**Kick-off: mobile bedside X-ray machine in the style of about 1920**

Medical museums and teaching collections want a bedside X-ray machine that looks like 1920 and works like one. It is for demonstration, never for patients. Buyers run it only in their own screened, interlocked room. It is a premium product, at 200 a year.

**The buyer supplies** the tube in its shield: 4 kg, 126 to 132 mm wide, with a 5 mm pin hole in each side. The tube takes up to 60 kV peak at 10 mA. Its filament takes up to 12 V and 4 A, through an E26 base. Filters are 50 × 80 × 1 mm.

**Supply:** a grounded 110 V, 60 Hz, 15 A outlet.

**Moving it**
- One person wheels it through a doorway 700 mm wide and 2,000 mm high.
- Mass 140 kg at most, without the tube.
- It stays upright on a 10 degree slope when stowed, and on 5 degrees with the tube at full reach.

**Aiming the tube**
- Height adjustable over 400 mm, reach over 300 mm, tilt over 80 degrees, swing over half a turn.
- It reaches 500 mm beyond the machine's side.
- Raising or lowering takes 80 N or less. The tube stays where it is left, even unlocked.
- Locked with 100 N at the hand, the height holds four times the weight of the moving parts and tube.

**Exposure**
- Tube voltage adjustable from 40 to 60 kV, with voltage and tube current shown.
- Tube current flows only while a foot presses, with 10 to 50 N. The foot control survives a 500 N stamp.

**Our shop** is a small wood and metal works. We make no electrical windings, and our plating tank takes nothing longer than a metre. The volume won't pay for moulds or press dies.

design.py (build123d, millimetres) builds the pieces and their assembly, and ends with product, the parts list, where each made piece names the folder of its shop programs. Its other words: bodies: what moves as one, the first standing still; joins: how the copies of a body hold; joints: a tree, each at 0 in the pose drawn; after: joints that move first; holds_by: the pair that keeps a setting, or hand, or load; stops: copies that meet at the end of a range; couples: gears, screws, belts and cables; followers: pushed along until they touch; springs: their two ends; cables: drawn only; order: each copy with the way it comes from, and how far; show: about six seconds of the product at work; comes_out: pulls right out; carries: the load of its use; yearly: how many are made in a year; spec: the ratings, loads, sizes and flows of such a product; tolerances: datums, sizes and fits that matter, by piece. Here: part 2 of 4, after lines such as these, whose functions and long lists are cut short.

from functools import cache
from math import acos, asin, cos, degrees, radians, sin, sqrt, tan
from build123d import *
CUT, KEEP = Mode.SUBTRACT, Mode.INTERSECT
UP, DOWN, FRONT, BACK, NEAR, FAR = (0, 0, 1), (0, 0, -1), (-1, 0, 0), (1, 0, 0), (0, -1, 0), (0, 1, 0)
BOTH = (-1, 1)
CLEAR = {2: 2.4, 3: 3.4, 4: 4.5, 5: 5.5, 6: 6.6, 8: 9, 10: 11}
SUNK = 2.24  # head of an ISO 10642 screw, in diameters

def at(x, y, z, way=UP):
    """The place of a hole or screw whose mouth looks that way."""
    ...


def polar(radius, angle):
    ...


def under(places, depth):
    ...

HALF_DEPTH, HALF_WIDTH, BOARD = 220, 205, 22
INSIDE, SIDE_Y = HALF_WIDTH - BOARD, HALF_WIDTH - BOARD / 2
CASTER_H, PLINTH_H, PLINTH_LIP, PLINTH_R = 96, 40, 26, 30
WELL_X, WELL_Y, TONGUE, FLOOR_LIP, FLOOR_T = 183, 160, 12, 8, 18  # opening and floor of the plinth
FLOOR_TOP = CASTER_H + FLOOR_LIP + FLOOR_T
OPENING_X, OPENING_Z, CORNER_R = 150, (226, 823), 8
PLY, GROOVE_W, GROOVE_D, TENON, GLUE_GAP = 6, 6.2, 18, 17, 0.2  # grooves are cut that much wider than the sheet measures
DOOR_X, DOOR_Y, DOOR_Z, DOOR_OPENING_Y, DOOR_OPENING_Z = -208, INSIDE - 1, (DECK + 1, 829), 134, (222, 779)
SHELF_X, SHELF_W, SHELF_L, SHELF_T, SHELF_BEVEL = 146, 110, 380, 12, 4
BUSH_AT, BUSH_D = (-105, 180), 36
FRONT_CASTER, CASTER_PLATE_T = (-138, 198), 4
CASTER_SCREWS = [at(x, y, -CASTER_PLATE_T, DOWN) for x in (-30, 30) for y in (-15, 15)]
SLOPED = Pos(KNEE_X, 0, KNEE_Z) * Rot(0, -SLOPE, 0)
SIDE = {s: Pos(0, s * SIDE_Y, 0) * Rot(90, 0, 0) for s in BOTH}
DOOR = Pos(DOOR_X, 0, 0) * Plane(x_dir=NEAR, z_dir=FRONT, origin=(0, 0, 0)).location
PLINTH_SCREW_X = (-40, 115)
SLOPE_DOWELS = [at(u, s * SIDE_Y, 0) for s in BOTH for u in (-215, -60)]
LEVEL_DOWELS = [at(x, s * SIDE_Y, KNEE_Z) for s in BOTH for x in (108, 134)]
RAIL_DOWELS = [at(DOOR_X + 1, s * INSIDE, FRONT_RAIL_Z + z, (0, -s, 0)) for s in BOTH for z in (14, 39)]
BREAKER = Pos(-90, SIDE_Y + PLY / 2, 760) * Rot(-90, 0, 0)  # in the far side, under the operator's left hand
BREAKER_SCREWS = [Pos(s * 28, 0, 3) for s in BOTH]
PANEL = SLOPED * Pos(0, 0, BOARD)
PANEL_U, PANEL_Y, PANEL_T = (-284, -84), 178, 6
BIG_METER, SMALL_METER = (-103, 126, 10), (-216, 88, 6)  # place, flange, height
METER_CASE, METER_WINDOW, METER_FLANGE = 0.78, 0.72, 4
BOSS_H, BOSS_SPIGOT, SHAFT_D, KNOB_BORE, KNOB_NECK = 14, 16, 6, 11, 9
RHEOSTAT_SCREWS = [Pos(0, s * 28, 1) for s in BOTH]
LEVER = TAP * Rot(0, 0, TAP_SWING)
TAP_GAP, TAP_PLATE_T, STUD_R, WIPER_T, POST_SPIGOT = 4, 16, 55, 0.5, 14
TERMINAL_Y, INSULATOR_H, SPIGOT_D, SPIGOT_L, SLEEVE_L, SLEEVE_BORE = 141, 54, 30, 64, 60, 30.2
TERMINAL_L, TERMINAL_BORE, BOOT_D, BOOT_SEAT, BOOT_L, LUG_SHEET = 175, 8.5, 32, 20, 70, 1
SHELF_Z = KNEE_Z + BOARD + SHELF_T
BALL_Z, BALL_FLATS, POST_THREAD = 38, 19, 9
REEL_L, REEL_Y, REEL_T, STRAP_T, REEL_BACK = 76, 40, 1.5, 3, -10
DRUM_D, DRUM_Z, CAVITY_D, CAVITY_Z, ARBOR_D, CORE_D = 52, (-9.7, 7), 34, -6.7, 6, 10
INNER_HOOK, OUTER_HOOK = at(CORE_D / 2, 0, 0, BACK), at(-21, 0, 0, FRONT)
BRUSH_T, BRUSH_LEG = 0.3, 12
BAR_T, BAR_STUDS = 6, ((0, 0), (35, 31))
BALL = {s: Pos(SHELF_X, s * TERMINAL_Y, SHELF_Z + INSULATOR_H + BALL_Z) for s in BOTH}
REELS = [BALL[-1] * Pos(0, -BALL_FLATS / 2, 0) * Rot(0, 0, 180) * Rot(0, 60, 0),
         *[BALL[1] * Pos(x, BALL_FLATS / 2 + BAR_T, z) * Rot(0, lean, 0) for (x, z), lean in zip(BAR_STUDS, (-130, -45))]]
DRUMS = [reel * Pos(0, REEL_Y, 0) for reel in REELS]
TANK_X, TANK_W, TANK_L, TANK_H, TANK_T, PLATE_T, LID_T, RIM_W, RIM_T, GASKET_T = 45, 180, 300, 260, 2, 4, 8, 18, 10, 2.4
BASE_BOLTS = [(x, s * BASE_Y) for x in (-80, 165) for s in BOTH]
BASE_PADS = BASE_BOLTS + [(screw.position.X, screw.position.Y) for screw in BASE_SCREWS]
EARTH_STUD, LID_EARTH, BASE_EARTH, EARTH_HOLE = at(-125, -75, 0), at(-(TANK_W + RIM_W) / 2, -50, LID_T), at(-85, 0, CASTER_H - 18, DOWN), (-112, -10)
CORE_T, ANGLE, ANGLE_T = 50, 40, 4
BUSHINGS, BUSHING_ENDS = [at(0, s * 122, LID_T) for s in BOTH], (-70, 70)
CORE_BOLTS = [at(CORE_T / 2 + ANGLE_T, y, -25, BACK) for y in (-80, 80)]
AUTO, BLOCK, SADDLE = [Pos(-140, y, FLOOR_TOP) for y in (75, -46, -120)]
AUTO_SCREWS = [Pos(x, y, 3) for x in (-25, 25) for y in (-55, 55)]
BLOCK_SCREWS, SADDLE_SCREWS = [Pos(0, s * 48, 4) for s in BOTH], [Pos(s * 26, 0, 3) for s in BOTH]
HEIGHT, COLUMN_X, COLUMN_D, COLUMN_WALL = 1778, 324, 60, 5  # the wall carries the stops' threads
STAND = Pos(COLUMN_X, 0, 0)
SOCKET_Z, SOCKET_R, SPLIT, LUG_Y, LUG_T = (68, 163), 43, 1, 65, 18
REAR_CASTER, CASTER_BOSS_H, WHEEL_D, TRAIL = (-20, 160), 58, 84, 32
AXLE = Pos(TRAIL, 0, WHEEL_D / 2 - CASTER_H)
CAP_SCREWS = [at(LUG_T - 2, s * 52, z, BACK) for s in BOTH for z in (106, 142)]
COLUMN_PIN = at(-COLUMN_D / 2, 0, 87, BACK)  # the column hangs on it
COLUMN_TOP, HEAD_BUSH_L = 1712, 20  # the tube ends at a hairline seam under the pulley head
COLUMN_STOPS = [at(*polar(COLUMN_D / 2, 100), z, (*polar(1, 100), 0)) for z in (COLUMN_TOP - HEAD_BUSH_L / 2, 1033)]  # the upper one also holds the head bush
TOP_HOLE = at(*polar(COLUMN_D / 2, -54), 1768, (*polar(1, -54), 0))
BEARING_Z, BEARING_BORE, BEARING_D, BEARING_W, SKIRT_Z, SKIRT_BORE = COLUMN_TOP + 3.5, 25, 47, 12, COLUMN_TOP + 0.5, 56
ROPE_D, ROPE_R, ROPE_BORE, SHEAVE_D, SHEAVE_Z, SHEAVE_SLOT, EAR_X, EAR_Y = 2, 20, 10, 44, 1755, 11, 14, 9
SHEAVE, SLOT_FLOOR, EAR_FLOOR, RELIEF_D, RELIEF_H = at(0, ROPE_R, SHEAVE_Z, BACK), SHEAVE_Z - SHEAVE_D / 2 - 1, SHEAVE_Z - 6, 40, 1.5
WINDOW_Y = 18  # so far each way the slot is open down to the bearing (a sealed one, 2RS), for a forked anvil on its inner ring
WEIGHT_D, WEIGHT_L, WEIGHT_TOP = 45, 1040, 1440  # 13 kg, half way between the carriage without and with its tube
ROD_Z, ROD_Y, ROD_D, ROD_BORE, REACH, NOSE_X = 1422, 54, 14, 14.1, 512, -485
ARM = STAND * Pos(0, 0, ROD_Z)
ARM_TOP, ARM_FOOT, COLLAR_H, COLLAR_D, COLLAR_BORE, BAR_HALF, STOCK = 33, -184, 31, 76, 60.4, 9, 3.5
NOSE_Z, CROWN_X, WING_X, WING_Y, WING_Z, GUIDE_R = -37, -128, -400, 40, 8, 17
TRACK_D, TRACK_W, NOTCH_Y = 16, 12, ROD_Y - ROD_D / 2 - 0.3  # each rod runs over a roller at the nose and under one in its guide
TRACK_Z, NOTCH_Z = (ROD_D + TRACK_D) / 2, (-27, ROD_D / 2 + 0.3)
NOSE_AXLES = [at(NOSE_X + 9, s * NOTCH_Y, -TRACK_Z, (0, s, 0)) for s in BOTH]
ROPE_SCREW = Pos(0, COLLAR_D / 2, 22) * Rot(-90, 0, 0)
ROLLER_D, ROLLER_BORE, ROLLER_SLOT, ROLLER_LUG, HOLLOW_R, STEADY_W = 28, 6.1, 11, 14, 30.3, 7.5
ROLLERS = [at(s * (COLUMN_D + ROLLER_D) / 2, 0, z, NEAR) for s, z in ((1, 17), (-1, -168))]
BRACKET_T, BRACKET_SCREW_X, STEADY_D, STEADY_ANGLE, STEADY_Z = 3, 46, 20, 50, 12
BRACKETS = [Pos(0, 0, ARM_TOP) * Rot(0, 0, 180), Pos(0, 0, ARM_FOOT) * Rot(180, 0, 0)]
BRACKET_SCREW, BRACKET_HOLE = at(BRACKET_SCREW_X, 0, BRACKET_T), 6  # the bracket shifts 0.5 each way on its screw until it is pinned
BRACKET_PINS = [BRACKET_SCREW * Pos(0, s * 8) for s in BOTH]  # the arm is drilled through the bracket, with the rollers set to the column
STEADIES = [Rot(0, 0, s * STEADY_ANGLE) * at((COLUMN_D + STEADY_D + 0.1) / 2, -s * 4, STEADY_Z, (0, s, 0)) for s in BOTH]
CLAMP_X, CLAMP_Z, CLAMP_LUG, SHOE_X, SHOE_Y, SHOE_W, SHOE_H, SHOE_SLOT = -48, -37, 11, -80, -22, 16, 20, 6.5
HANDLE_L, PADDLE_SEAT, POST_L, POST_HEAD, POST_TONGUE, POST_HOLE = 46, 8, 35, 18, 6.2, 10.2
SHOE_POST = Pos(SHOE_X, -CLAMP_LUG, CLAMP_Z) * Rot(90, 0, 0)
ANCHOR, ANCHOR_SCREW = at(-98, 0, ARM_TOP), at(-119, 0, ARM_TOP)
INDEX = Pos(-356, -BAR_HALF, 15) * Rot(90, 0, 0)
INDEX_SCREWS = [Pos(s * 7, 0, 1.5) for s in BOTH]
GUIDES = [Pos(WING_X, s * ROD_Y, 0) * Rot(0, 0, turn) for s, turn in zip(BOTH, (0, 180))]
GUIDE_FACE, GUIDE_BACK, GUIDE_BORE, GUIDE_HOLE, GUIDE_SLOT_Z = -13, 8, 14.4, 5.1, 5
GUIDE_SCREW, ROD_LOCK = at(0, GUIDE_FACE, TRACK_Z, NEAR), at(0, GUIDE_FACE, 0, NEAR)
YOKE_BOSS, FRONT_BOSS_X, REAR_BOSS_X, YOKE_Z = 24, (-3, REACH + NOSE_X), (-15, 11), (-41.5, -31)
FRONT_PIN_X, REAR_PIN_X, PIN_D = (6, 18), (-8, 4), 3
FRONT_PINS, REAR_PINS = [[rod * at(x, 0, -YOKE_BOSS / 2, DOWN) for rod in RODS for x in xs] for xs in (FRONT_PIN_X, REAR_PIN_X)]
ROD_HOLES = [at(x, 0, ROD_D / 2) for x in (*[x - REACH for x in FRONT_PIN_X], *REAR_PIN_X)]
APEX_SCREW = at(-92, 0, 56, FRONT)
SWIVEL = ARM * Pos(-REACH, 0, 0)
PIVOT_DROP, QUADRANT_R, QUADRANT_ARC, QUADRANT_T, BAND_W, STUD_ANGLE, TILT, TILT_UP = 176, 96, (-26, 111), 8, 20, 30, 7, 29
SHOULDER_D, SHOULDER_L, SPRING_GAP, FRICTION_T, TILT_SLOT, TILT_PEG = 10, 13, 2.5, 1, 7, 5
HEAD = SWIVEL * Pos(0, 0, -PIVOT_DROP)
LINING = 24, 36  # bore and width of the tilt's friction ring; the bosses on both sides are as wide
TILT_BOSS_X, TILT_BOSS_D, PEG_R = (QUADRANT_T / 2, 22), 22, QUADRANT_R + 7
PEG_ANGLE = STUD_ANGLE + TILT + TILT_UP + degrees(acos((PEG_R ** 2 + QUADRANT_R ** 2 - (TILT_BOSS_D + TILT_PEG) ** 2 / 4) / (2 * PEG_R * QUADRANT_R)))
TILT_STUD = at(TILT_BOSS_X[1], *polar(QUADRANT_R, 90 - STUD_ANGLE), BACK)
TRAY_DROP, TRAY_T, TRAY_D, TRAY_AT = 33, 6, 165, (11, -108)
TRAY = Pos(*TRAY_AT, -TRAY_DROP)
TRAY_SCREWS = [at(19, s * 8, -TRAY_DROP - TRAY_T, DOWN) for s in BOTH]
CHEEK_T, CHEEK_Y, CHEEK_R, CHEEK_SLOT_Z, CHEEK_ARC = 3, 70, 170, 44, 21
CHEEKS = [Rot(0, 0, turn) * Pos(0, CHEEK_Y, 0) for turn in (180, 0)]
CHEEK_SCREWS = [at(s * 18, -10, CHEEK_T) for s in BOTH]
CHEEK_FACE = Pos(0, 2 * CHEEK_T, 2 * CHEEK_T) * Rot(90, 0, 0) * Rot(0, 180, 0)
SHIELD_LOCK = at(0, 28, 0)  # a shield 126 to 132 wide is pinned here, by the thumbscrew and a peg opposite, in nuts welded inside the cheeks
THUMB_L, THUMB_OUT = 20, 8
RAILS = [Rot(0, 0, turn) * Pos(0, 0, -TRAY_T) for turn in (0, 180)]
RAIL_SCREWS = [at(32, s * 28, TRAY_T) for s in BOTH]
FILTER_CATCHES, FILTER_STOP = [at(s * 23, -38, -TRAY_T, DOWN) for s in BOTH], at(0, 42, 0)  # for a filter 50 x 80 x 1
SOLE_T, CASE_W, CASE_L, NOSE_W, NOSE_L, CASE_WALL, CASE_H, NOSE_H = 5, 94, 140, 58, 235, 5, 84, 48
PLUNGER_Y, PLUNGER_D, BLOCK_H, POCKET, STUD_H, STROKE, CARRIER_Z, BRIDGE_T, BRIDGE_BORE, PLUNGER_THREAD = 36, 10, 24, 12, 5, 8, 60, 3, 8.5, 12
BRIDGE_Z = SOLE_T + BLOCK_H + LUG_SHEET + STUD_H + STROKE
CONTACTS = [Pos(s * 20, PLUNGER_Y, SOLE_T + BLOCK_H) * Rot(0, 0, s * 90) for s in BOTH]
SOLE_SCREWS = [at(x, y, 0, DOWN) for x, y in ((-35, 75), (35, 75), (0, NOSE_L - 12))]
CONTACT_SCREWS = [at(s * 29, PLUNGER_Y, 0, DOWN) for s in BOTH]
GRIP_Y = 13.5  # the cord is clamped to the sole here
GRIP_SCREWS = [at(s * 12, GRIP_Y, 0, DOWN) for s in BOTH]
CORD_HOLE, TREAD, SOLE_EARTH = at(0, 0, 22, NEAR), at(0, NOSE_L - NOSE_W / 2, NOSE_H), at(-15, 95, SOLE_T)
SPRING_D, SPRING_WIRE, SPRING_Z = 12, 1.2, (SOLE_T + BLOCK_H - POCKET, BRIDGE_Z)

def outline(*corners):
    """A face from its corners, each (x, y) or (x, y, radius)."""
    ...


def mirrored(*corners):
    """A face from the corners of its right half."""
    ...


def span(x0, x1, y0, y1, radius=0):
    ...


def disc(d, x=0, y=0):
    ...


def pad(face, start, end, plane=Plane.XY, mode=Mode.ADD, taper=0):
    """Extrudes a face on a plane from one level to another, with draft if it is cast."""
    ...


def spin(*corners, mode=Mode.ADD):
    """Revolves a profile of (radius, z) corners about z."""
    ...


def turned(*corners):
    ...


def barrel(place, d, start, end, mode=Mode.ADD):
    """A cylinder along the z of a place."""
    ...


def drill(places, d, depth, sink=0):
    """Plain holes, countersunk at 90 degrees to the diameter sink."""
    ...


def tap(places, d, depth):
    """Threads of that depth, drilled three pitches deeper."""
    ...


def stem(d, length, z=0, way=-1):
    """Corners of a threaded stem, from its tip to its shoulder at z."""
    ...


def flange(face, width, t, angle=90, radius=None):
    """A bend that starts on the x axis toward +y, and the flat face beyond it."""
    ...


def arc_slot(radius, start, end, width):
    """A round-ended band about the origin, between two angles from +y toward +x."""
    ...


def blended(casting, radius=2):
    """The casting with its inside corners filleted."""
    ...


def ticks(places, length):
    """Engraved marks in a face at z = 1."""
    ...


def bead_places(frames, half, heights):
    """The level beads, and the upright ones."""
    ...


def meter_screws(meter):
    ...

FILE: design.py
# ---- Stand

def socket_half(top, parting, foot):
    """Half of the column's socket as cast, on the +x side, with stock on its seat and face."""
    with BuildSketch() as plan:
        Circle(SOCKET_R)
        add(span(-20, LUG_T, -LUG_Y, LUG_Y, 5))
        split(bisect_by=Plane.YZ.offset(SPLIT - 4))
        Circle(COLUMN_D / 2 - 4.5, mode=CUT)
        fillet([v for v in plan.vertices() if abs(v.X - LUG_T) < 0.1 and abs(v.Y) < 45], 6)
    with BuildPart() as part:
        for end in (top, foot):
            pad(plan.sketch, parting, end, taper=1.5)
        for end in (0, -1):
            fillet([e for e in part.edges().group_by(Axis.Z)[end] if e.center().X > 2 and (e @ 0.5 - Vector(0, 0, e.center().Z)).length > 35], 4)
    return part.part


def seat_cut(way):
    pad(disc(COLUMN_D) + span(*sorted((-way * 10, way * SPLIT)), -LUG_Y - 1, LUG_Y + 1), 0, 200, mode=CUT)


@cache
def cap_casting():
    return socket_half(SOCKET_Z[1], sum(SOCKET_Z) / 2, SOCKET_Z[0])


def make_socket_cap():
    with BuildPart() as part:
        add(cap_casting())
        seat_cut(1)
        drill(CAP_SCREWS, CLEAR[8], LUG_T, sink=8 * SUNK)
    return part.part


@cache
def base_casting():
    """Socket, two caster arms and the tongue under the cabinet; it parts under the arms."""
    x, y = REAR_CASTER
    pads = [Pos(bx - COLUMN_X, by) for bx, by in BASE_PADS]
    with BuildPart() as part:
        add(socket_half(SOCKET_Z[1], CASTER_H, SOCKET_Z[0]), rotation=(0, 0, 180))
        pad(span(BASE_BOLTS[0][0] - COLUMN_X - 20, -28, -55, 55, 15), CASTER_H, CASTER_H - 18, taper=5)
        for place in pads:
            pad(place * disc(32), CASTER_H, CASTER_H + FLOOR_LIP, taper=5)
        for s in BOTH:
            pad(span(x - 17, x + 15, *sorted((s * 30, s * y)), 6), CASTER_H, CASTER_H + 14, taper=8)
            rib = outline((s * 30, CASTER_H), (s * (y - 5), CASTER_H), (s * (y - 5), 128), (s * 95, 132, 60), (s * 30, 158))
            with BuildPart(mode=Mode.ADD):
                pad(span(x - 4, x + 12, *sorted((s * 30, s * y))), CASTER_H, 160, taper=3)
                pad(rib, x - 20, x + 20, Plane.YZ, KEEP)
            add(Pos(x, s * y, CASTER_H) * turned((0, 0), (41, 0), (40, 17, 5), (23, 27, 8), (21.5, CASTER_BOSS_H, 19), (0, CASTER_BOSS_H)))
    return part.part


def make_base():
    with BuildPart() as part:
        add(base_casting())
        seat_cut(-1)
        tap([at(x - COLUMN_X, y, CASTER_H + FLOOR_LIP) for x, y in BASE_PADS], 8, 30)
        tap([at(REAR_CASTER[0], s * REAR_CASTER[1], CASTER_H, DOWN) for s in BOTH], 10, 28)
        tap(under(CAP_SCREWS, LUG_T - 2 + SPLIT), 8, 17)
        tap([STAND.inverse() * BASE_EARTH], 4, 8)
        drill([COLUMN_PIN], 6, 15)
    return part.part


def make_column():
    with BuildPart() as part:
        pad(disc(COLUMN_D) - disc(COLUMN_D - 2 * COLUMN_WALL), SOCKET_Z[0], COLUMN_TOP)
        tap(COLUMN_STOPS[1:], 6, COLUMN_WALL + 1)
        drill([COLUMN_STOPS[0], COLUMN_PIN * Rot(180, 0, 0)], 6.2, COLUMN_WALL + 1)
    return part.part


def make_head_bush():
    """It plugs the column and carries the bearing of the pulley head."""
    plug, spigot = COLUMN_D / 2 - COLUMN_WALL - 0.1, BEARING_BORE / 2 + 0.005
    bore, low, high = ROPE_BORE / 2 + 1, COLUMN_TOP - HEAD_BUSH_L, BEARING_Z + BEARING_W
    with BuildPart() as part:
        spin((bore, low), (plug - 1, low), (plug, low + 1), (plug, COLUMN_TOP), (SKIRT_BORE / 2 - 0.5, COLUMN_TOP), (SKIRT_BORE / 2 - 0.5, COLUMN_TOP + 2),
             (15.5, COLUMN_TOP + 2), (15.5, BEARING_Z), (spigot, BEARING_Z), (spigot, high - 0.5), (spigot - 0.5, high), (bore, high))
        tap(under(COLUMN_STOPS[:1], COLUMN_WALL), 6, 13)
    return part.part


def pulley_blank():
    seat, high = BEARING_D / 2 - 0.005, BEARING_Z + BEARING_W
    return turned((SKIRT_BORE / 2, SKIRT_Z), (COLUMN_D / 2, SKIRT_Z), (COLUMN_D / 2, HEIGHT), (0, HEIGHT), (0, SLOT_FLOOR), (ROPE_BORE / 2, SLOT_FLOOR),
                  (ROPE_BORE / 2, high + RELIEF_H), (RELIEF_D / 2, high + RELIEF_H), (RELIEF_D / 2, high), (seat, high), (seat, BEARING_Z), (SKIRT_BORE / 2, BEARING_Z))


def make_pulley_head():
    """The top of the column."""
    with BuildPart() as part:
        add(pulley_blank())
        for end, floor in ((COLUMN_D, SLOT_FLOOR), (WINDOW_Y, BEARING_Z)):
            pad(span(-SHEAVE_SLOT / 2, SHEAVE_SLOT / 2, -WINDOW_Y, end, 5.2), floor, HEIGHT, mode=CUT)
        for s in BOTH:
            pad(span(*sorted((s * EAR_X, s * COLUMN_D)), EAR_Y, COLUMN_D, 5.2), EAR_FLOOR, HEIGHT, mode=CUT)
        drill(under([SHEAVE], -EAR_X), 6, 2 * EAR_X)
        drill([TOP_HOLE], 6.2, 6, sink=9)
    return part.part


def make_sheave():
    r, half = SHEAVE_D / 2, (SHEAVE_SLOT - 1) / 2
    root = ROPE_R - ROPE_D / 2 - 1.6 * (sqrt(2) - 1)
    with BuildPart() as part:
        spin((ROLLER_BORE / 2, -half), (r, -half), (r, root - r), (root, 0, 1.6), (r, r - root), (r, half), (ROLLER_BORE / 2, half))
    return part.part


def make_counterweight():
    with BuildPart() as part:
        barrel(Pos(), WEIGHT_D, -WEIGHT_L, 0)
        tap([Pos()], 6, 18)
    return part.part


def drafted(face, half, draft, radius=0):
    """A cast shape to both sides of the arm's middle plane."""
    with BuildPart() as part:
        pad(face, 0, half, Plane.XZ, taper=draft)
        if radius:
            fillet(part.faces().sort_by(Axis.Y)[0].edges(), radius)
        mirror(about=Plane.XZ)
    return part.part


@cache
def arm_casting():
    """The open frame with its wings, lugs and solid collars; it parts in its middle plane."""
    nose, top, foot = NOSE_X - STOCK, ARM_TOP + STOCK, ARM_FOOT - STOCK
    with BuildSketch() as frame:
        add(outline((nose, ARM_TOP - 1, 8), (-38, ARM_TOP - 1, 6), (-38, ARM_FOOT - 6, 6), (-146, NOSE_Z, 305), (nose, NOSE_Z, 8)))
        add(outline((-474, 14, 5), (-385, 14, 15), (-372, 5, 15), (-338, 5, 40), (-282, 14, 100), (-63, 10, 8), (-63, -122, 8), (-166, -19, 288), (-474, -19, 5)), mode=CUT)
        add(span(-237, -227, -30, 20))
        fillet([v for v in frame.vertices() if abs(v.X + 232) < 6], 4)
    with BuildPart() as collars:
        barrel(Pos(), COLLAR_D, ARM_TOP - COLLAR_H, top)
        barrel(Pos(), COLLAR_D, foot, ARM_FOOT + COLLAR_H)
        add(drafted(span(-50, 50, ARM_TOP - COLLAR_H, top), 40, 1.5) + drafted(span(-50, 50, foot, ARM_FOOT + COLLAR_H), 40, 1.5), mode=KEEP)
    with BuildPart() as cradle:
        add(drafted(span(nose + 0.3, nose + 17, -40, 40), ROD_Y + 4, 1.5))
        pad(mirrored((3, -27), (ROD_Y + 4, -15, 4), (ROD_Y + 4, 15, 4), (3, 23)), nose, nose + 20, Plane.YZ, KEEP)
    crown = outline((CROWN_X, top, 5), (CROWN_X, 16, 5), (-60, 12), (-52, 1, 5), (-30, 1), (-30, top))
    rib = outline((-340, 7), (-340, 18), (CROWN_X + 4, 31), (CROWN_X + 4, 23))
    strap = outline((39, 0), (39, -176), (47, -176), (50, -150, 40), (50, -30, 80), (58, 0))
    upper_lug = outline((33, -12), (52, -12, 8), (63, 22, 10), (48, top, 6), (33, top))
    lower_lug = outline((-30, foot), (-30, -155), (-39, -150), (-39, -138), (-58, -141, 20), (-70, -152, 5), (-52, -179, 20), (-35, foot))
    with BuildPart() as part:
        add([drafted(frame.sketch, BAR_HALF, 6, 3), collars.part, cradle.part, drafted(strap, 7, 6, 3), drafted(upper_lug, ROLLER_LUG, 3, 3), drafted(lower_lug, ROLLER_LUG, 3, 3),
             drafted(crown, 12, 3), drafted(rib, 11.5, 6), drafted(span(30, 55, foot, ARM_FOOT + 12, 4), 12, 3),
             drafted(disc(19, NOSE_AXLES[0].position.X, -TRACK_Z), NOTCH_Y + STOCK, 2),
             drafted(span(-93, -38.5, CLAMP_Z - 16, CLAMP_Z + 16, 5), CLAMP_LUG, 3), drafted(disc(2 * GUIDE_R, WING_X, WING_Z), WING_Y + STOCK, 2)])
    return part.part

def make_arm():
    with BuildPart() as part:
        add(arm_casting())
        pad(span(NOSE_X, 70, ARM_FOOT, ARM_TOP), -70, 70, Plane.XZ, KEEP)
        barrel(Pos(), COLLAR_BORE, ARM_FOOT, ARM_TOP, CUT)
        for roller, way in zip(ROLLERS, (1, -1)):
            pad(span(*sorted((0, way * 90)), -ROLLER_SLOT / 2, ROLLER_SLOT / 2), roller.position.Z - way * (ROLLER_D / 2 + 1), roller.position.Z + way * 30, mode=CUT)
        for s in BOTH:
            pad(span(WING_X - 20, WING_X + 20, *sorted((s * WING_Y, s * 60))), -30, 30, mode=CUT)
            pad(span(NOSE_X, NOSE_X + 20, *sorted((s * NOTCH_Y, s * 70))), *NOTCH_Z, mode=CUT)
        drill(under(ROLLERS, -ROLLER_LUG), 6, 2 * ROLLER_LUG)
        tap([at(WING_X, s * WING_Y, TRACK_Z, (0, s, 0)) for s in BOTH], 5, 15)
        tap(NOSE_AXLES, 5, 10)
        tap([ROPE_SCREW], 5, 9)
        tap([at(CLAMP_X, -CLAMP_LUG, CLAMP_Z, NEAR)], 8, 2 * CLAMP_LUG)
        drill([SHOE_POST], POST_HOLE, 2 * CLAMP_LUG)
        tap(under([bracket * BRACKET_SCREW for bracket in BRACKETS], BRACKET_T), 5, 9)
        drill(under([bracket * pin for bracket in BRACKETS for pin in BRACKET_PINS], BRACKET_T), PIN_D, 8)
        tap([ANCHOR], 6, 11)
        tap([ANCHOR_SCREW], 3, 8)
        tap(under([INDEX * screw for screw in INDEX_SCREWS], 1.5), 4, 9)
    return part.part


def make_guide_roller():
    with BuildPart() as part:
        barrel(Pos(), STEADY_D, -STEADY_W / 2, STEADY_W / 2)
        chamfer(part.edges().filter_by(GeomType.CIRCLE), 0.8)
        drill([Pos(0, 0, STEADY_W / 2)], ROLLER_BORE, STEADY_W)
    return part.part

def make_load_roller():
    """Hollowed to the column, so that it bears along a line."""
    with BuildPart() as part:
        barrel(Pos(), ROLLER_D + 1, (1 - ROLLER_SLOT) / 2, (ROLLER_SLOT - 1) / 2)
        revolve(Plane.XZ * disc(2 * HOLLOW_R, ROLLER_D / 2 + HOLLOW_R), Axis.Z, mode=CUT)
        drill([Pos(0, 0, ROLLER_SLOT / 2)], ROLLER_BORE, ROLLER_SLOT)
    return part.part


def make_roller_bracket():
    root, t = 4 + 2 * BRACKET_T, BRACKET_T
    mid = (COLUMN_D + STEADY_D) / 2
    ears = [Rot(0, 0, s * STEADY_ANGLE) * Pos(mid, -s * root) * Rot(0, 0, 90 - s * 90) for s in (1, -1)]
    corner = [tuple((ears[0] * Pos(x, y)).position)[:2] for x, y in ((-7, -3), (-7, 0), (7, 0), (7, -3))]
    half = [(33, 5, 20), (*corner[0], 2), *corner[1:], (55, 16, 10)]
    with BuildPart() as part:
        pad(outline(*half, *[(c[0], -c[1], *c[2:]) for c in reversed(half)]), 0, t)
        with Locations(*ears):
            add(flange(mirrored((7, 0), (7, STEADY_Z + 7 - 2 * t, 6)), 14, t))
        drill([BRACKET_SCREW], BRACKET_HOLE, t)
        drill(BRACKET_PINS, PIN_D, t)
        barrel(STEADIES, 5, 1, -t - 0.1, CUT)
    return part.part


def make_clamp_shoe():
    with BuildPart() as part:
        pad(outline((SHOE_X - 8, SHOE_Y - SHOE_W / 2, 7), (-14, SHOE_Y - SHOE_W / 2), (-14, SHOE_Y + SHOE_W / 2), (SHOE_X - 8, SHOE_Y + SHOE_W / 2, 7))
            - disc(COLUMN_D), -SHOE_H / 2, SHOE_H / 2)
        pad(span(SHOE_X - 10, SHOE_X + SHOE_W / 2, -40, 0), -SHOE_SLOT / 2, SHOE_SLOT / 2, mode=CUT)
        drill([at(SHOE_X, SHOE_Y, SHOE_H / 2)], 5, SHOE_H)
        drill([at(CLAMP_X, SHOE_Y - SHOE_W / 2, 0, NEAR)], CLEAR[8], SHOE_W)
    return part.part


def make_shoe_post():
    """Bolted through the arm's lug; the shoe turns on its tongue."""
    with BuildPart() as part:
        spin(*stem(10, POST_L)[:3], (5, 0), (7.5, 0), (7.5, POST_HEAD), (0, POST_HEAD))
        for s in BOTH:
            pad(span(-8, 8, *sorted((s * POST_TONGUE / 2, s * 8))), 2.5, POST_HEAD, mode=CUT)
        drill([at(0, POST_TONGUE / 2, -SHOE_Y - CLAMP_LUG, FAR)], 5.1, POST_TONGUE)
    return part.part


def make_clamp_screw():
    """Its far end is knurled into the paddle."""
    with BuildPart() as part:
        spin(*stem(8, 38)[:3], (4, 0), (7, 0), (7, HANDLE_L - 12, 15), (10, HANDLE_L - 2), (10, HANDLE_L), (6.03, HANDLE_L), (6.03, HANDLE_L + 6.5), (5.5, HANDLE_L + 7), (0, HANDLE_L + 7))
    return part.part


def make_paddle():
    with BuildPart() as part:
        with BuildSketch(Plane.XY.offset(HANDLE_L)):
            Ellipse(50, 15)
        extrude(amount=10)
        fillet(part.edges().filter_by(GeomType.ELLIPSE), 3)
        drill([at(0, 0, HANDLE_L, DOWN)], 12, PADDLE_SEAT)
    return part.part


def make_anchor():
    with BuildPart() as part:
        spin(*stem(6, 9), (12, 0), (12, 10, 9), (0, 10))
    return part.part


def make_index_plate():
    with BuildPart() as part:
        pad(span(-14, 14, -6.5, 6.5, 3), 0, 1.5)
        drill(INDEX_SCREWS, CLEAR[4], 1.5)
    return part.part


def make_rod_guide(lock):
    with BuildPart() as part:
        pad(span(-8, 8, -19, TRACK_Z + 8, 6), WING_Y - ROD_Y, -GUIDE_FACE, Plane.XZ)
        with BuildSketch(Plane.XZ.offset(WING_Y - ROD_Y)) as plate:
            add(disc(2 * GUIDE_R, 0, WING_Z) + span(-8, 8, -13, 0))
            fillet([v for v in plate.vertices() if abs(abs(v.X) - 8) < 0.1 and v.Y > -12], 3.5)
        extrude(amount=ROD_Y - WING_Y - GUIDE_BACK)
        drill([at(8, 0, 0, BACK)], GUIDE_BORE, 16)
        drill([GUIDE_SCREW], GUIDE_HOLE, ROD_Y - WING_Y - GUIDE_FACE)
        pad(span(-8, 8, -TRACK_W / 2, TRACK_W / 2), GUIDE_SLOT_Z, 30, mode=CUT)
        if lock:
            barrel(ROD_LOCK, 5, 1, -8, CUT)
    return part.part


def make_rod():
    with BuildPart() as part:
        pad(disc(ROD_D), FRONT_BOSS_X[0] - REACH, REAR_BOSS_X[1], Plane.YZ)
        drill(ROD_HOLES, PIN_D, ROD_D)
    return part.part


def rod_bosses(length):
    barrel([at(0, s * ROD_Y, 0, BACK) for s in BOTH], YOKE_BOSS, *length)


def rod_holes(length, pins):
    drill([at(length[1], s * ROD_Y, 0, BACK) for s in BOTH], ROD_BORE, length[1] - length[0])
    drill(pins, PIN_D, YOKE_BOSS)


@cache
def front_yoke_casting():
    low, high = YOKE_Z
    with BuildPart() as part:
        pad(mirrored((38, low, 22), (ROD_Y + 6, -4), (ROD_Y - 6, -2), (33, high, 12)), 0, FRONT_BOSS_X[1] - 3, Plane.YZ)
        rod_bosses(FRONT_BOSS_X)
        barrel(Pos(), 50, low, high)
    return blended(part.part)


def make_front_yoke():
    with BuildPart() as part:
        add(front_yoke_casting())
        rod_holes(FRONT_BOSS_X, FRONT_PINS)
        drill([at(0, 0, YOKE_Z[1])], SHOULDER_D, YOKE_Z[1] - YOKE_Z[0])
    return part.part


@cache
def rear_yoke_casting():
    """An arch that leans forward over the arm, clear of the column."""
    apex, front = APEX_SCREW.position.X, REAR_BOSS_X[0]
    with BuildPart() as part:
        pad(mirrored((ROD_Y + 5, 11), (ROD_Y + 5, -38, 40), (20, apex, 25)) - mirrored((ROD_Y - 5, 12), (ROD_Y - 5, -35, 30), (15, apex + 12, 18)),
            0, 70, Plane((0, 0, 0), x_dir=NEAR, z_dir=UP))
        pad(outline((front, 0), (10, 0), (9, 12, 10), (-6, 33, 20), (apex - 1, 63), (apex - 1, 50), (front, 20, 8)), -70, 70, Plane.XZ, KEEP)
        rod_bosses(REAR_BOSS_X)
    return blended(part.part)


def make_rear_yoke():
    with BuildPart() as part:
        add(rear_yoke_casting())
        rod_holes(REAR_BOSS_X, REAR_PINS)
        tap([APEX_SCREW], 3, 8)
    return part.part


# ---- Head

def spoke(angle, length, root, tip):
    return Rot(0, 0, -angle) * mirrored((root / 2, 0), (tip / 2, length))


@cache
def quadrant_casting():
    top, half = PIVOT_DROP + YOKE_Z[0], QUADRANT_T / 2
    with BuildPart() as part:
        with BuildSketch(Plane.YZ):
            add(arc_slot(QUADRANT_R, *QUADRANT_ARC, BAND_W))
            for angle in (0, 48, 97):
                add(spoke(angle, QUADRANT_R, 18, 14))
            Circle(LINING[1] / 2)
            add(mirrored((27, QUADRANT_R), (15, top - 16, 15), (15, top - 4)))
            add(arc_slot(QUADRANT_R, *QUADRANT_ARC, TILT_SLOT), mode=CUT)
        extrude(amount=half, both=True)
        barrel(at(0, 0, 0, BACK), 22, half + FRICTION_T - SHOULDER_L + SPRING_GAP, 0)
        spin((0, top - 19), (11, top - 19, 2), (13, top - 10, 5), (20, top - 6), (25, top - 6, 2), (25, top), (0, top))
    return blended(part.part, 1.2) + at(half, *polar(PEG_R, 90 - PEG_ANGLE), BACK) * ring(0, TILT_PEG, 0, 4)  # the peg ends the tilt


def make_quadrant():
    with BuildPart() as part:
        add(quadrant_casting())
        drill([at(QUADRANT_T / 2, 0, 0, BACK)], SHOULDER_D, SHOULDER_L)
        tap([at(0, 0, PIVOT_DROP + YOKE_Z[0])], 8, 12)
    return part.part


def make_quadrant_scale():
    with BuildPart() as part:
        pad(arc_slot(QUADRANT_R, *QUADRANT_ARC, BAND_W) - arc_slot(QUADRANT_R, *QUADRANT_ARC, 8), 0, 1)
        ticks([Rot(0, 0, -a) * Pos(0, QUADRANT_R + 7) for a in range(-20, 111, 10)], 4)
    return part.part


@cache
def tilt_arm_casting():
    near, far = TILT_BOSS_X
    with BuildPart() as part:
        pad(spoke(STUD_ANGLE, QUADRANT_R, 20, 14), 11, 17, Plane.YZ)
        barrel(at(0, 0, 0, BACK), 26, near + FRICTION_T, far)
        barrel(TILT_STUD, TILT_BOSS_D, near - far, 0)
        pad(mirrored((15, -TRAY_DROP), (15, -18, 6), (8, -6)), near + 5, 29, Plane.YZ)
    return blended(part.part) + at(0, 0, 0, BACK) * ring(0, LINING[1], near + FRICTION_T, near + 8)  # the flange bears on the friction ring


def make_tilt_arm():
    near, far = TILT_BOSS_X
    with BuildPart() as part:
        add(tilt_arm_casting())
        barrel(at(0, 0, 0, BACK), 8, near, far, CUT)
        drill([TILT_STUD], CLEAR[6], far - near)
        tap(under(TRAY_SCREWS, TRAY_T), 5, 13)
    return part.part


def make_thumb_nut():
    """Knurled."""
    with BuildPart() as part:
        barrel(Pos(), 18, 0, 10)
        chamfer(part.edges().filter_by(GeomType.CIRCLE), 0.8)
        tap([Pos(0, 0, 10)], 6, 10)
    return part.part


def make_thumbscrew():
    """Knurled on its rim."""
    with BuildPart() as part:
        spin(*stem(5, THUMB_L), (5, 0), (5, 14, 2), (8.5, 15), (8.5, 20, 1), (0, 20))
    return part.part


def make_tray():
    x, y = TRAY_SCREWS[0].position.X - TRAY_AT[0], -TRAY_AT[1]
    with BuildPart() as part:
        with BuildSketch(Plane.XY.offset(-TRAY_T)):
            Circle(TRAY_D / 2)
            add(outline((x - 13, 60), (x + 32, 60), (x + 13, y + 16, 6), (x - 13, y + 16, 6)))
            Circle(24, mode=CUT)
        extrude(amount=TRAY_T)
        drill([TRAY.inverse() * screw for screw in TRAY_SCREWS], CLEAR[5], TRAY_T, sink=5 * SUNK)
        tap(under([cheek * screw for cheek in CHEEKS for screw in CHEEK_SCREWS], CHEEK_T), 4, TRAY_T)
        drill([rail * screw for rail in RAILS for screw in RAIL_SCREWS], CLEAR[4], TRAY_T, sink=4 * SUNK)
        drill(FILTER_CATCHES, 4, TRAY_T)
        drill([FILTER_STOP], PIN_D, TRAY_T)
    return part.part


def cheek_band(width):
    return Pos(0, CHEEK_SLOT_Z - CHEEK_R) * arc_slot(CHEEK_R, -CHEEK_ARC, CHEEK_ARC, width)


def make_cheek():
    window = outline((12, 8, 3), (40, 8, 3), (20, 28, 3), (12, 28, 3))
    face = mirrored((50, 0), (50, 2), (62, 6, 5), (60, 16, 6), (52, 22, 4), (58, 30), (30, 42)) + cheek_band(BAND_W) - cheek_band(9)
    with BuildPart() as part:
        pad(mirrored((30, -20, 5), (50, -6), (50, 0)), 0, CHEEK_T)
        add(flange(face - window - window.mirror(Plane.YZ), 100, CHEEK_T))
        drill(CHEEK_SCREWS, CLEAR[4], CHEEK_T)
        drill([CHEEK_FACE * SHIELD_LOCK], CLEAR[5], CHEEK_T)
    return part.part


def make_cheek_scale():
    with BuildPart() as part:
        pad(cheek_band(BAND_W) - cheek_band(9), 0, 1)
        ticks([Pos(0, CHEEK_SLOT_Z - CHEEK_R) * Rot(0, 0, a) * Pos(0, CHEEK_R + 7) for a in range(-20, 21, 5)], 3)
    return part.part


RAIL_SECTION, RAIL_L, REBATE_X, REBATE_Z = ((21, 0), (58, 0), (58, -1.5), (21, -9)), 90, 25.2, -1.2


def make_filter_rail():
    with BuildPart() as part:
        pad(outline(*RAIL_SECTION), -RAIL_L / 2, RAIL_L / 2, Plane.XZ)
        pad(span(0, REBATE_X, -RAIL_L, RAIL_L), REBATE_Z, 1, mode=CUT)
        tap(under(RAIL_SCREWS, TRAY_T), 4, 9)
    return part.part


# ---- Foot switch

def case_plan(grow):
    with BuildSketch() as plan:
        add(span(-CASE_W / 2 - grow, CASE_W / 2 + grow, -grow, CASE_L + grow, 12 + grow))
        add(span(-NOSE_W / 2 - grow, NOSE_W / 2 + grow, 60, NOSE_L + grow, NOSE_W / 2 + grow - 1))
        fillet([v for v in plan.vertices() if abs(v.Y - CASE_L - grow) < 0.1 and abs(v.X) < NOSE_W / 2 + grow + 0.1], 3 - grow / 2)
    return plan.sketch


def case_body(inset):
    with BuildPart() as part:
        pad(case_plan(-inset), SOLE_T, CASE_H + 1, taper=1.5)
        pad(outline((inset - 1, 0), (inset - 1, CASE_H - inset, 28 - inset), (60, CASE_H - inset, 50 - inset), (CASE_L + 5 - inset / 2, NOSE_H - inset, 20 + inset),
                    (NOSE_L + 5, NOSE_H - inset), (NOSE_L + 5, 0)), -60, 60, Plane.YZ, KEEP)
        fillet(part.edges().filter_by(lambda edge: edge.bounding_box().min.Z > SOLE_T + 1), 5 - inset / 2)
    return part.part


def case_room():
    with BuildPart() as room:
        add(case_body(CASE_WALL))
        pad(disc(24, 0, PLUNGER_Y), CASE_H, CARRIER_Z, mode=CUT, taper=3)
        for screw, outward in zip(SOLE_SCREWS, (180, 0, 90)):
            pad(Pos(screw.position) * Rot(0, 0, outward) * span(-8, 18, -8, 8, 5), CASE_H, SOLE_T, mode=CUT, taper=1.5)
    return room.part


def make_switch_case():
    with BuildPart() as part:
        add(case_body(0))
        add(case_room(), mode=CUT)
        drill([at(0, PLUNGER_Y, CASE_H)], PLUNGER_D, CASE_H - CARRIER_Z)
        drill([CORD_HOLE], 18, 8)
        tap(under(SOLE_SCREWS, SOLE_T), 4, 13)
        tap([TREAD], 4, CASE_WALL)
    return part.part


def make_switch_sole():
    with BuildPart() as part:
        pad(case_plan(1.5), 0, SOLE_T)
        drill(SOLE_SCREWS + CONTACT_SCREWS + GRIP_SCREWS, CLEAR[4], SOLE_T, sink=4 * SUNK)
        tap([SOLE_EARTH], 4, SOLE_T)
    return part.part


def make_contact_stud():
    with BuildPart() as part:
        spin(*stem(4, 12), (4, 0), (4, STUD_H - 1), (3, STUD_H), (0, STUD_H))
    return part.part


def make_contact_block():
    with BuildPart() as part:
        pad(span(-35, 35, PLUNGER_Y - 10, PLUNGER_Y + 10), SOLE_T, SOLE_T + BLOCK_H)
        drill([at(0, PLUNGER_Y, SOLE_T + BLOCK_H)], 13, POCKET)
        tap(CONTACTS, 4, 13.5)
        tap(under(CONTACT_SCREWS, SOLE_T), 4, 13)
    return part.part


def make_plunger():
    r, head = PLUNGER_D / 2 - 0.04, CASE_H + 37
    with BuildPart() as part:
        spin(*stem(6, PLUNGER_THREAD, CARRIER_Z), (r, CARRIER_Z), (r, head - 3, 2), (11, head), (11, head + 4, 3), (0, head + 4))
    return part.part


def make_bridge_carrier():
    """The bridge rocks on its narrow seat, so that it meets both studs."""
    z = BRIDGE_Z + BRIDGE_T
    with BuildPart() as part:
        spin((0, BRIDGE_Z - 6), (4, BRIDGE_Z - 6), (4, z), (5.5, z), (9, z + 3.5), (9, CARRIER_Z), (0, CARRIER_Z))
        tap([Pos(0, 0, CARRIER_Z)], 6, PLUNGER_THREAD + 1)
    return part.part


def make_bridge():
    with BuildPart() as part:
        pad(disc(50) - disc(BRIDGE_BORE), BRIDGE_Z, BRIDGE_Z + BRIDGE_T)
    return part.part


def make_switch_spring():
    with BuildPart() as part:
        pad(disc(SPRING_D) - disc(SPRING_D - 2 * SPRING_WIRE), 0, SPRING_Z[1] - SPRING_Z[0])
    return part.part


def make_tread():
    """Its stem is the earth stud of the case."""
    with BuildPart() as part:
        spin(*stem(4, 10), (22, 0), (22, 3), (16, 3), (16, 5), (10, 5), (10, 7), (0, 7))
    return part.part


# ---- Bought parts

def hexagon(flats):
    return outline(*[polar(flats / 2 / cos(radians(30)), 60 * k) for k in range(6)])


def cross(d):
    return span(-d / 2, d / 2, -d / 10, d / 10) + span(-d / 10, d / 10, -d / 2, d / 2)


def screw(d, length, head, high, socket=False):
    """ISO 7045 pan head, or ISO 4762 with a socket."""
    bevel = high * (0.1 if socket else 0.4)
    with BuildPart() as part:
        spin((0, -length), (d / 2, -length), (d / 2, 0), (head / 2, 0), (head / 2, high - bevel), (head / 2 - bevel, high), (0, high))
        pad(hexagon(0.8 * d) if socket else cross(d), high / 2, high, mode=CUT)
    return part.part


def pan(d, length):
    return screw(d, length, *{2: (4, 1.6), 3: (5.6, 2.4), 4: (8, 3.1), 5: (9.5, 3.7), 6: (12, 4.6)}[d])


def cap(d, length):
    return screw(d, length, {6: 10, 8: 13}[d], d, socket=True)

def hex_bolt(length):
    """ISO 4017 M5."""
    with BuildPart() as part:
        barrel(Pos(), 5, -length, 0)
        pad(hexagon(8), 0, 3.5)
    return part.part


def sunk(d, length, wood=False):
    """ISO 10642, or a wood screw."""
    r = d if wood else d * SUNK / 2
    with BuildPart() as part:
        spin((0, -length), *([(d / 2, 1.2 * d - length)] if wood else [(d / 2, -length)]), (d / 2, d / 2 - r), (r, 0), (0, 0))
        pad(cross(d) if wood else hexagon(0.6 * d), -d / 3, 0, mode=CUT)
    return part.part


def ring(bore, outside, start, end):
    with BuildPart() as part:
        barrel(Pos(), outside, start, end)
        if bore:
            barrel(Pos(), bore, start, end, CUT)
    return part.part


def nut(d):
    flats, high = {3: (5.5, 2.4), 4: (7, 3.2), 5: (8, 4.7), 6: (10, 5.2), 8: (13, 6.8), 10: (16, 8.4)}[d]
    with BuildPart() as part:
        pad(hexagon(flats) - disc(d), 0, high)
    return part.part


def lock_nut(d):
    """ISO 10511."""
    with BuildPart() as part:
        add(nut(d))
        extrude(part.faces().sort_by(Axis.Z)[-1], max(0.3 * d, 1.5))
    return part.part


def make_gland():
    with BuildPart() as part:
        spin((3, -8), (6, -8), (6, 5.5), (8.4, 5.5), (8.4, 18), (5, 22), (3, 22))
        pad(hexagon(15) - disc(6), 0, 3.5)
    return part.part


def make_tank_bushing():
    low, high = BUSHING_ENDS
    sheds = [corner for z in range(10, 70, 20) for corner in ((13, z), (24, z))]
    return turned((4, low), (9, low), (9, -12), (10, -12), (10, 0), (17, 0), (17, 5), *sheds, (13, high), (4, high))


def make_lug(d):
    """A ring terminal for that stud."""
    with BuildPart() as part:
        pad(disc(2 * d + 1) + span(-2.5, 2.5, -14, 0) - disc(d + 0.3), 0, LUG_SHEET)
    return part.part


def make_boot():
    """Stretched over the end of the sleeve; its neck grips the cable."""
    r, end = BOOT_D / 2 - 1, BOOT_L - BOOT_SEAT
    return turned((r, -BOOT_SEAT), (20, -BOOT_SEAT), (20, end - 24, 8), (8, end - 8, 8), (8, end), (4, end), (4, end - 11), (r, end - 26))


def make_track_stud():
    """The inner ring of a track roller NATR 5, with its side washers."""
    return turned((2.5, 0), (6, 0), (6, 0.45), (4, 0.45), (4, TRACK_W - 0.45), (6, TRACK_W - 0.45), (6, TRACK_W), (2.5, TRACK_W))


def make_rope_eye():
    with BuildPart() as part:
        pad(disc(12) + span(-2, 2, -28, 0) - disc(5.3), 0, 4)
    return part.part


def make_rope_stud():
    with BuildPart() as part:
        spin((0, -16), (3, -16), (3, 0), (2.5, 0), (2.5, 26), (0, 26))
        pad(hexagon(8), 0, 4)
    return part.part


def make_filter_catch():
    with BuildPart() as part:
        barrel(Pos(), 4.08, -5, 0)
        with Locations((0, 0, -0.7)):
            Sphere(1.5)
    return part.part

def make_cord_anchor():
    """Two halves, drawn together on the cord by their own screws."""
    with BuildPart() as part:
        pad(span(-17, 17, GRIP_Y - 4, GRIP_Y + 4, 2), SOLE_T, CORD_HOLE.position.Z + 9)
        barrel(CORD_HOLE, 11.5, 0, -2 * GRIP_Y, CUT)
        barrel(GRIP_SCREWS, 4, 0, -18, CUT)
        barrel(GRIP_SCREWS, 5.6, -30, -33)
    return part.part


def make_cup_bolt():
    """DIN 603 M6 x 40."""
    with BuildPart() as part:
        spin((0, -40), (3, -40), (3, 0), (8, 0), (8, 3.5, 3), (0, 3.5))
        pad(span(-3, 3, -3, 3), -4, 0)
    return part.part


def make_caster_fork():
    with BuildPart() as part:
        barrel(Pos(), 54, -10, -4)
        for s in BOTH:
            pad(outline((-20, -5), (20, -5), (TRAIL + 11, AXLE.position.Z - 8, 7), (TRAIL - 6, AXLE.position.Z - 8, 7), (-20, -22, 15)), s * 15, s * 19, Plane.XZ)
        barrel(AXLE * at(0, 0, 0, FAR), 8, -21, 21)
        barrel(Pos(), 20.1, -10, -4, CUT)
        barrel(Pos(), 26, -10, -8, CUT)
    return part.part


def make_caster_wheel():
    r = WHEEL_D / 2
    with BuildPart() as part:
        spin((4.05, -14.7), (9, -14.7), (10, -3), (r - 9, -3), (r - 7, -11), (r, -11, 6), (r, 11, 6), (r - 7, 11), (r - 9, 3), (10, 3), (9, 14.7), (4.05, 14.7))
        drill([Pos(*polar(22, 72 * k), 3) for k in range(5)], 15, 6)
    return part.part


def make_cable_bush():
    with BuildPart() as part:
        spin((14, -BOARD), (BUSH_D / 2, -BOARD), (BUSH_D / 2, 0), (26, 0), (26, 8), (24, 10), (17, 10), (14, 7))
        barrel([Pos(*polar(26, 12 * k)) for k in range(30)], 2.4, 0, 10, CUT)
    return part.part


METER_PINS = [Pos(0, -18, -45), Pos(0, 18, -45), Pos(-22, 0, -45)]  # the last earths the case
RHEOSTAT_PINS = [Pos(-12, 0, -40), Pos(12, 0, -40), Pos(0, -14, -40)]  # the last earths the frame


def make_meter(meter):
    _, d, high = meter
    case, window = round(METER_CASE * d) / 2, round(METER_WINDOW * d) / 2
    with BuildPart() as part:
        spin((0, -35), (case, -35), (case, 0), (d / 2, 0), (d / 2, METER_FLANGE), (d / 2 - 7, METER_FLANGE), (d / 2 - 7, high, 1.5), (window, high), (window, -2), (0, -2))
        drill([Pos(-meter[0], 0, -PANEL_T) * s for s in meter_screws(meter)], CLEAR[3], METER_FLANGE)
        barrel(METER_PINS, 5, 0, 10)
    return part.part


def make_dial(meter):
    r = round(METER_WINDOW * meter[1]) / 2
    with BuildPart() as part:
        barrel(Pos(), 2 * r - 0.2, -1, 1)
        ticks([Pos(-r / 2) * Rot(0, 0, a - 90) * Pos(0, 1.15 * r) for a in range(-36, 37, 8)], 6)
        pad(Pos(-r / 2) * Rot(0, 0, 36) * span(-3, 1.1 * r, -0.6, 0.6), 1, 1.8)
    return part.part


def make_meter_glass(meter):
    return ring(0, round(METER_WINDOW * meter[1]) - 0.2, meter[2] - 3, meter[2] - 1)


def make_tube_socket():
    """E26, for the tube's cathode."""
    return turned((0, -22), (18, -22, 4), (18, 2, 1), (14.5, 2), (14.5, 24), (13.3, 24), (13.3, 0), (0, 0))


def make_lead_bead():
    with BuildPart() as part:
        Sphere(11)
        drill([Pos(0, 0, 11)], 3, 22)
    return part.part


def make_shoulder_screw():
    """ISO 7379, 6 x 8 on M5."""
    with BuildPart() as part:
        spin((0, -9.5), (2.5, -9.5), (2.5, 0), (3, 0), (3, 8), (5, 8), (5, 12.5), (0, 12.5))
        pad(hexagon(3), 10, 12.5, mode=CUT)
    return part.part


def make_caster_swivel(top):
    return turned((0, -10), (12.9, -10), (12.9, -8.05), (10, -8.05), (10, -3.95), *top)


def make_caster_stem():
    return make_caster_swivel([(27, -3.95), (27, 0), (5, 0), (5, 25), (0, 25)])


def make_caster_plate():
    with BuildPart() as part:
        add(make_caster_swivel([(10, 0), (0, 0)]))
        pad(span(-40, 40, -27, 27, 6), 0.05 - CASTER_PLATE_T, 0)
        drill(CASTER_SCREWS, CLEAR[5], CASTER_PLATE_T, sink=10)
    return part.part


def make_rheostat():
    with BuildPart() as part:
        barrel(Pos(), 44, -32, 0)
        pad(span(-7, 7, -33, 33, 3), -4, 0)
        barrel(Pos(), SHAFT_D + 0.1, -20, 0, CUT)
        barrel(RHEOSTAT_SCREWS, 3, -5, 0, CUT)
        barrel(RHEOSTAT_PINS, 4, 0, 8)
    return part.part


def make_breaker():
    with BuildPart() as part:
        barrel(Pos(), 36, -45, 0)
        pad(span(-36, 36, -22, 22, 4), 0, 3)
        pad(outline((-12, 3), (12, 3), (12, 8), (0, 5), (-12, 5)), -7, 7, Plane.XZ)
        barrel([Pos(s * 10, 0) for s in BOTH], 4, -53, -45)
        drill(BREAKER_SCREWS, CLEAR[3], 3)
    return part.part


AUTO_PINS = [Pos(20, y, 88) for y in (-36, -18, 0, 18, 36)] + [Pos(-20, y, 88) for y in (-20, 20)]
BLOCK_PINS = [Pos(0, y, 16) for y in range(-35, 36, 10)]
CORE_PINS = [Pos(-CORE_T / 2 - 8, y, -52) for y in (-50, -30, -10, 10, 30, 50)]
COIL_Z, COIL_D = -178, 140
COIL_PINS = [Pos(0, y, COIL_Z) * Rot(0, 45, 0) * Pos(0, 0, COIL_D / 2 + 8) for y in (-27, 20, 36)]


def make_autotransformer():
    with BuildPart() as part:
        pad(span(-37, 37, -64, 64, 4), 0, 3)
        pad(span(-36, 36, -45, 45, 6), 3, 80)
        barrel(AUTO_PINS, 4, -8, 0)
        drill(AUTO_SCREWS, CLEAR[4], 3, sink=8)
    return part.part


def make_terminal_block():
    """Its terminals lie at the foot of their wells."""
    with BuildPart() as part:
        pad(span(-12, 12, -55, 55, 2), 0, 4)
        pad(span(-12, 12, -41, 41, 2), 4, 28)
        barrel(BLOCK_PINS, 7, 0, 12, CUT)
        drill(BLOCK_SCREWS, CLEAR[4], 4, sink=8)
    return part.part


def make_saddle():
    with BuildPart() as part:
        pad(mirrored((34, 0), (34, 3), (18, 3), (18, 14, 6)) - span(-14, 14, -6, 9.5, 5), -8, 8, Plane.XZ)
        drill(SADDLE_SCREWS, CLEAR[4], 3, sink=8)
    return part.part


def make_transformer():
    """Core, primary, two high-voltage coils with their barriers, filament transformer and spark gap; the shop winds no coils."""
    with BuildPart() as part:
        pad(span(-100, 100, -205, -3) - span(-62, 62, -163, -60), -CORE_T / 2, CORE_T / 2, Plane.YZ)
        for s in BOTH:
            barrel(at(0, 0, COIL_Z, FAR), COIL_D, s * 4, s * 50)
            barrel(at(0, 0, COIL_Z, FAR), COIL_D + 10, s * 53, s * 57)
        barrel([pin * Rot(0, 90, 0) for pin in CORE_PINS], 4, 0, 8)
        barrel(CORE_PINS[2] * at(5, 0, 0, FAR), 8, 3, 17)
        barrel(COIL_PINS, 5, -9, 0)
        drill(under(CORE_BOLTS, ANGLE_T), CLEAR[8], CORE_T)
    return part.part


def make_reel_spring():
    """A power spring with an eye at each end."""
    radii = [CORE_D / 2 + 0.1 + k * (CAVITY_D - CORE_D - 0.8) / 14 for k in range(8)]
    with BuildPart() as part:
        for k, (a, b) in enumerate(zip(radii, radii[1:])):
            turn = (disc(a + b + 0.4) - disc(a + b)) & span(-20, 20, 0, 20)
            pad(Rot(0, 0, 180 * k) * Pos((a - b) / 2, 0) * turn, -5, 5)
        pad(span(radii[0], radii[0] + 0.2, -2.5, 0), -5, 5)
        pad((disc(2 * radii[-1] + 0.4) - disc(2 * radii[-1])) & span(-20, 0, -3, 0), -5, 5)
        barrel(INNER_HOOK, 2.2, -1, 0.8, CUT)
        barrel(OUTER_HOOK, 2.2, 0, -5, CUT)
    return part.part


def make_plug():
    """NEMA 5-15."""
    with BuildPart() as part:
        pad(span(-17, 17, 0, 45, 6), 0, 26)
        for x in (-6.35, 6.35):
            pad(span(x - 0.75, x + 0.75, 45, 61), 13, 19.3)
        barrel(at(0, 45, 5, FAR), 4.8, 0, 20)
    return part.part


# ---- Assembly

SIDE_FACES = [SIDE[-1], SIDE[1] * Rot(0, 180, 0)]
SIDE_BEADS, DOOR_BEADS = bead_places(SIDE_FACES, OPENING_X, OPENING_Z), bead_places([DOOR], DOOR_OPENING_Y, DOOR_OPENING_Z)
DOWELS = RAIL_DOWELS + [SLOPED * dowel for dowel in SLOPE_DOWELS] + LEVEL_DOWELS
PLINTH_SCREWS = [at(x, s * SIDE_Y, CASTER_H, DOWN) for s in BOTH for x in PLINTH_SCREW_X]
METERS = [PANEL * Pos(meter[0], 0, PANEL_T) for meter in (BIG_METER, SMALL_METER)]
INSULATORS = [Pos(SHELF_X, s * TERMINAL_Y, SHELF_Z) for s in BOTH]
SLEEVES = under(INSULATORS, SHELF_T + BOARD)
SLEEVE_ENDS = [sleeve * at(0, 0, -SLEEVE_L, DOWN) for sleeve in SLEEVES]
BALL_SCREWS = [BALL[s] * at(0, -s * BALL_FLATS / 2, 0, (0, -s, 0)) for s in BOTH]
BAR_SCREW = REELS[2] * at(0, -BAR_T, 0, NEAR)
STUD_NUTS = [reel * at(0, STRAP_T, 0, FAR) for reel in REELS]
TANK_BOLTS = [Pos(*bolt, FLOOR_TOP + PLATE_T) for bolt in BASE_BOLTS]
FLOOR_SCREWS = [unit * s for unit, screws in ((AUTO, AUTO_SCREWS), (BLOCK, BLOCK_SCREWS), (SADDLE, SADDLE_SCREWS)) for s in screws]
TRACKS = [ARM * axle for axle in NOSE_AXLES] + [ARM * guide * at(0, TRACK_W / 2, TRACK_Z, NEAR) for guide in GUIDES]
YOKE_PINS = [SWIVEL * pin for pin in FRONT_PINS] + [ARM * pin for pin in REAR_PINS]
BREAKER_NUTS = [BREAKER * screw * at(0, 0, -3 - PLY, DOWN) for screw in BREAKER_SCREWS]
ARBOR_NUTS = [drum * at(0, 0, REEL_BACK - STRAP_T - brush, DOWN) for drum, brush in zip(DRUMS, (0, BRUSH_T, BRUSH_T))]
STEADY_PLACES = [ARM * bracket * steady for bracket in BRACKETS for steady in STEADIES]
PIVOTS = [SWIVEL * Pos(0, 0, YOKE_Z[0]), HEAD * at(QUADRANT_T / 2 + FRICTION_T, 0, 0, FRONT), LEVER * at(0, 0, WIPER_T, DOWN)]
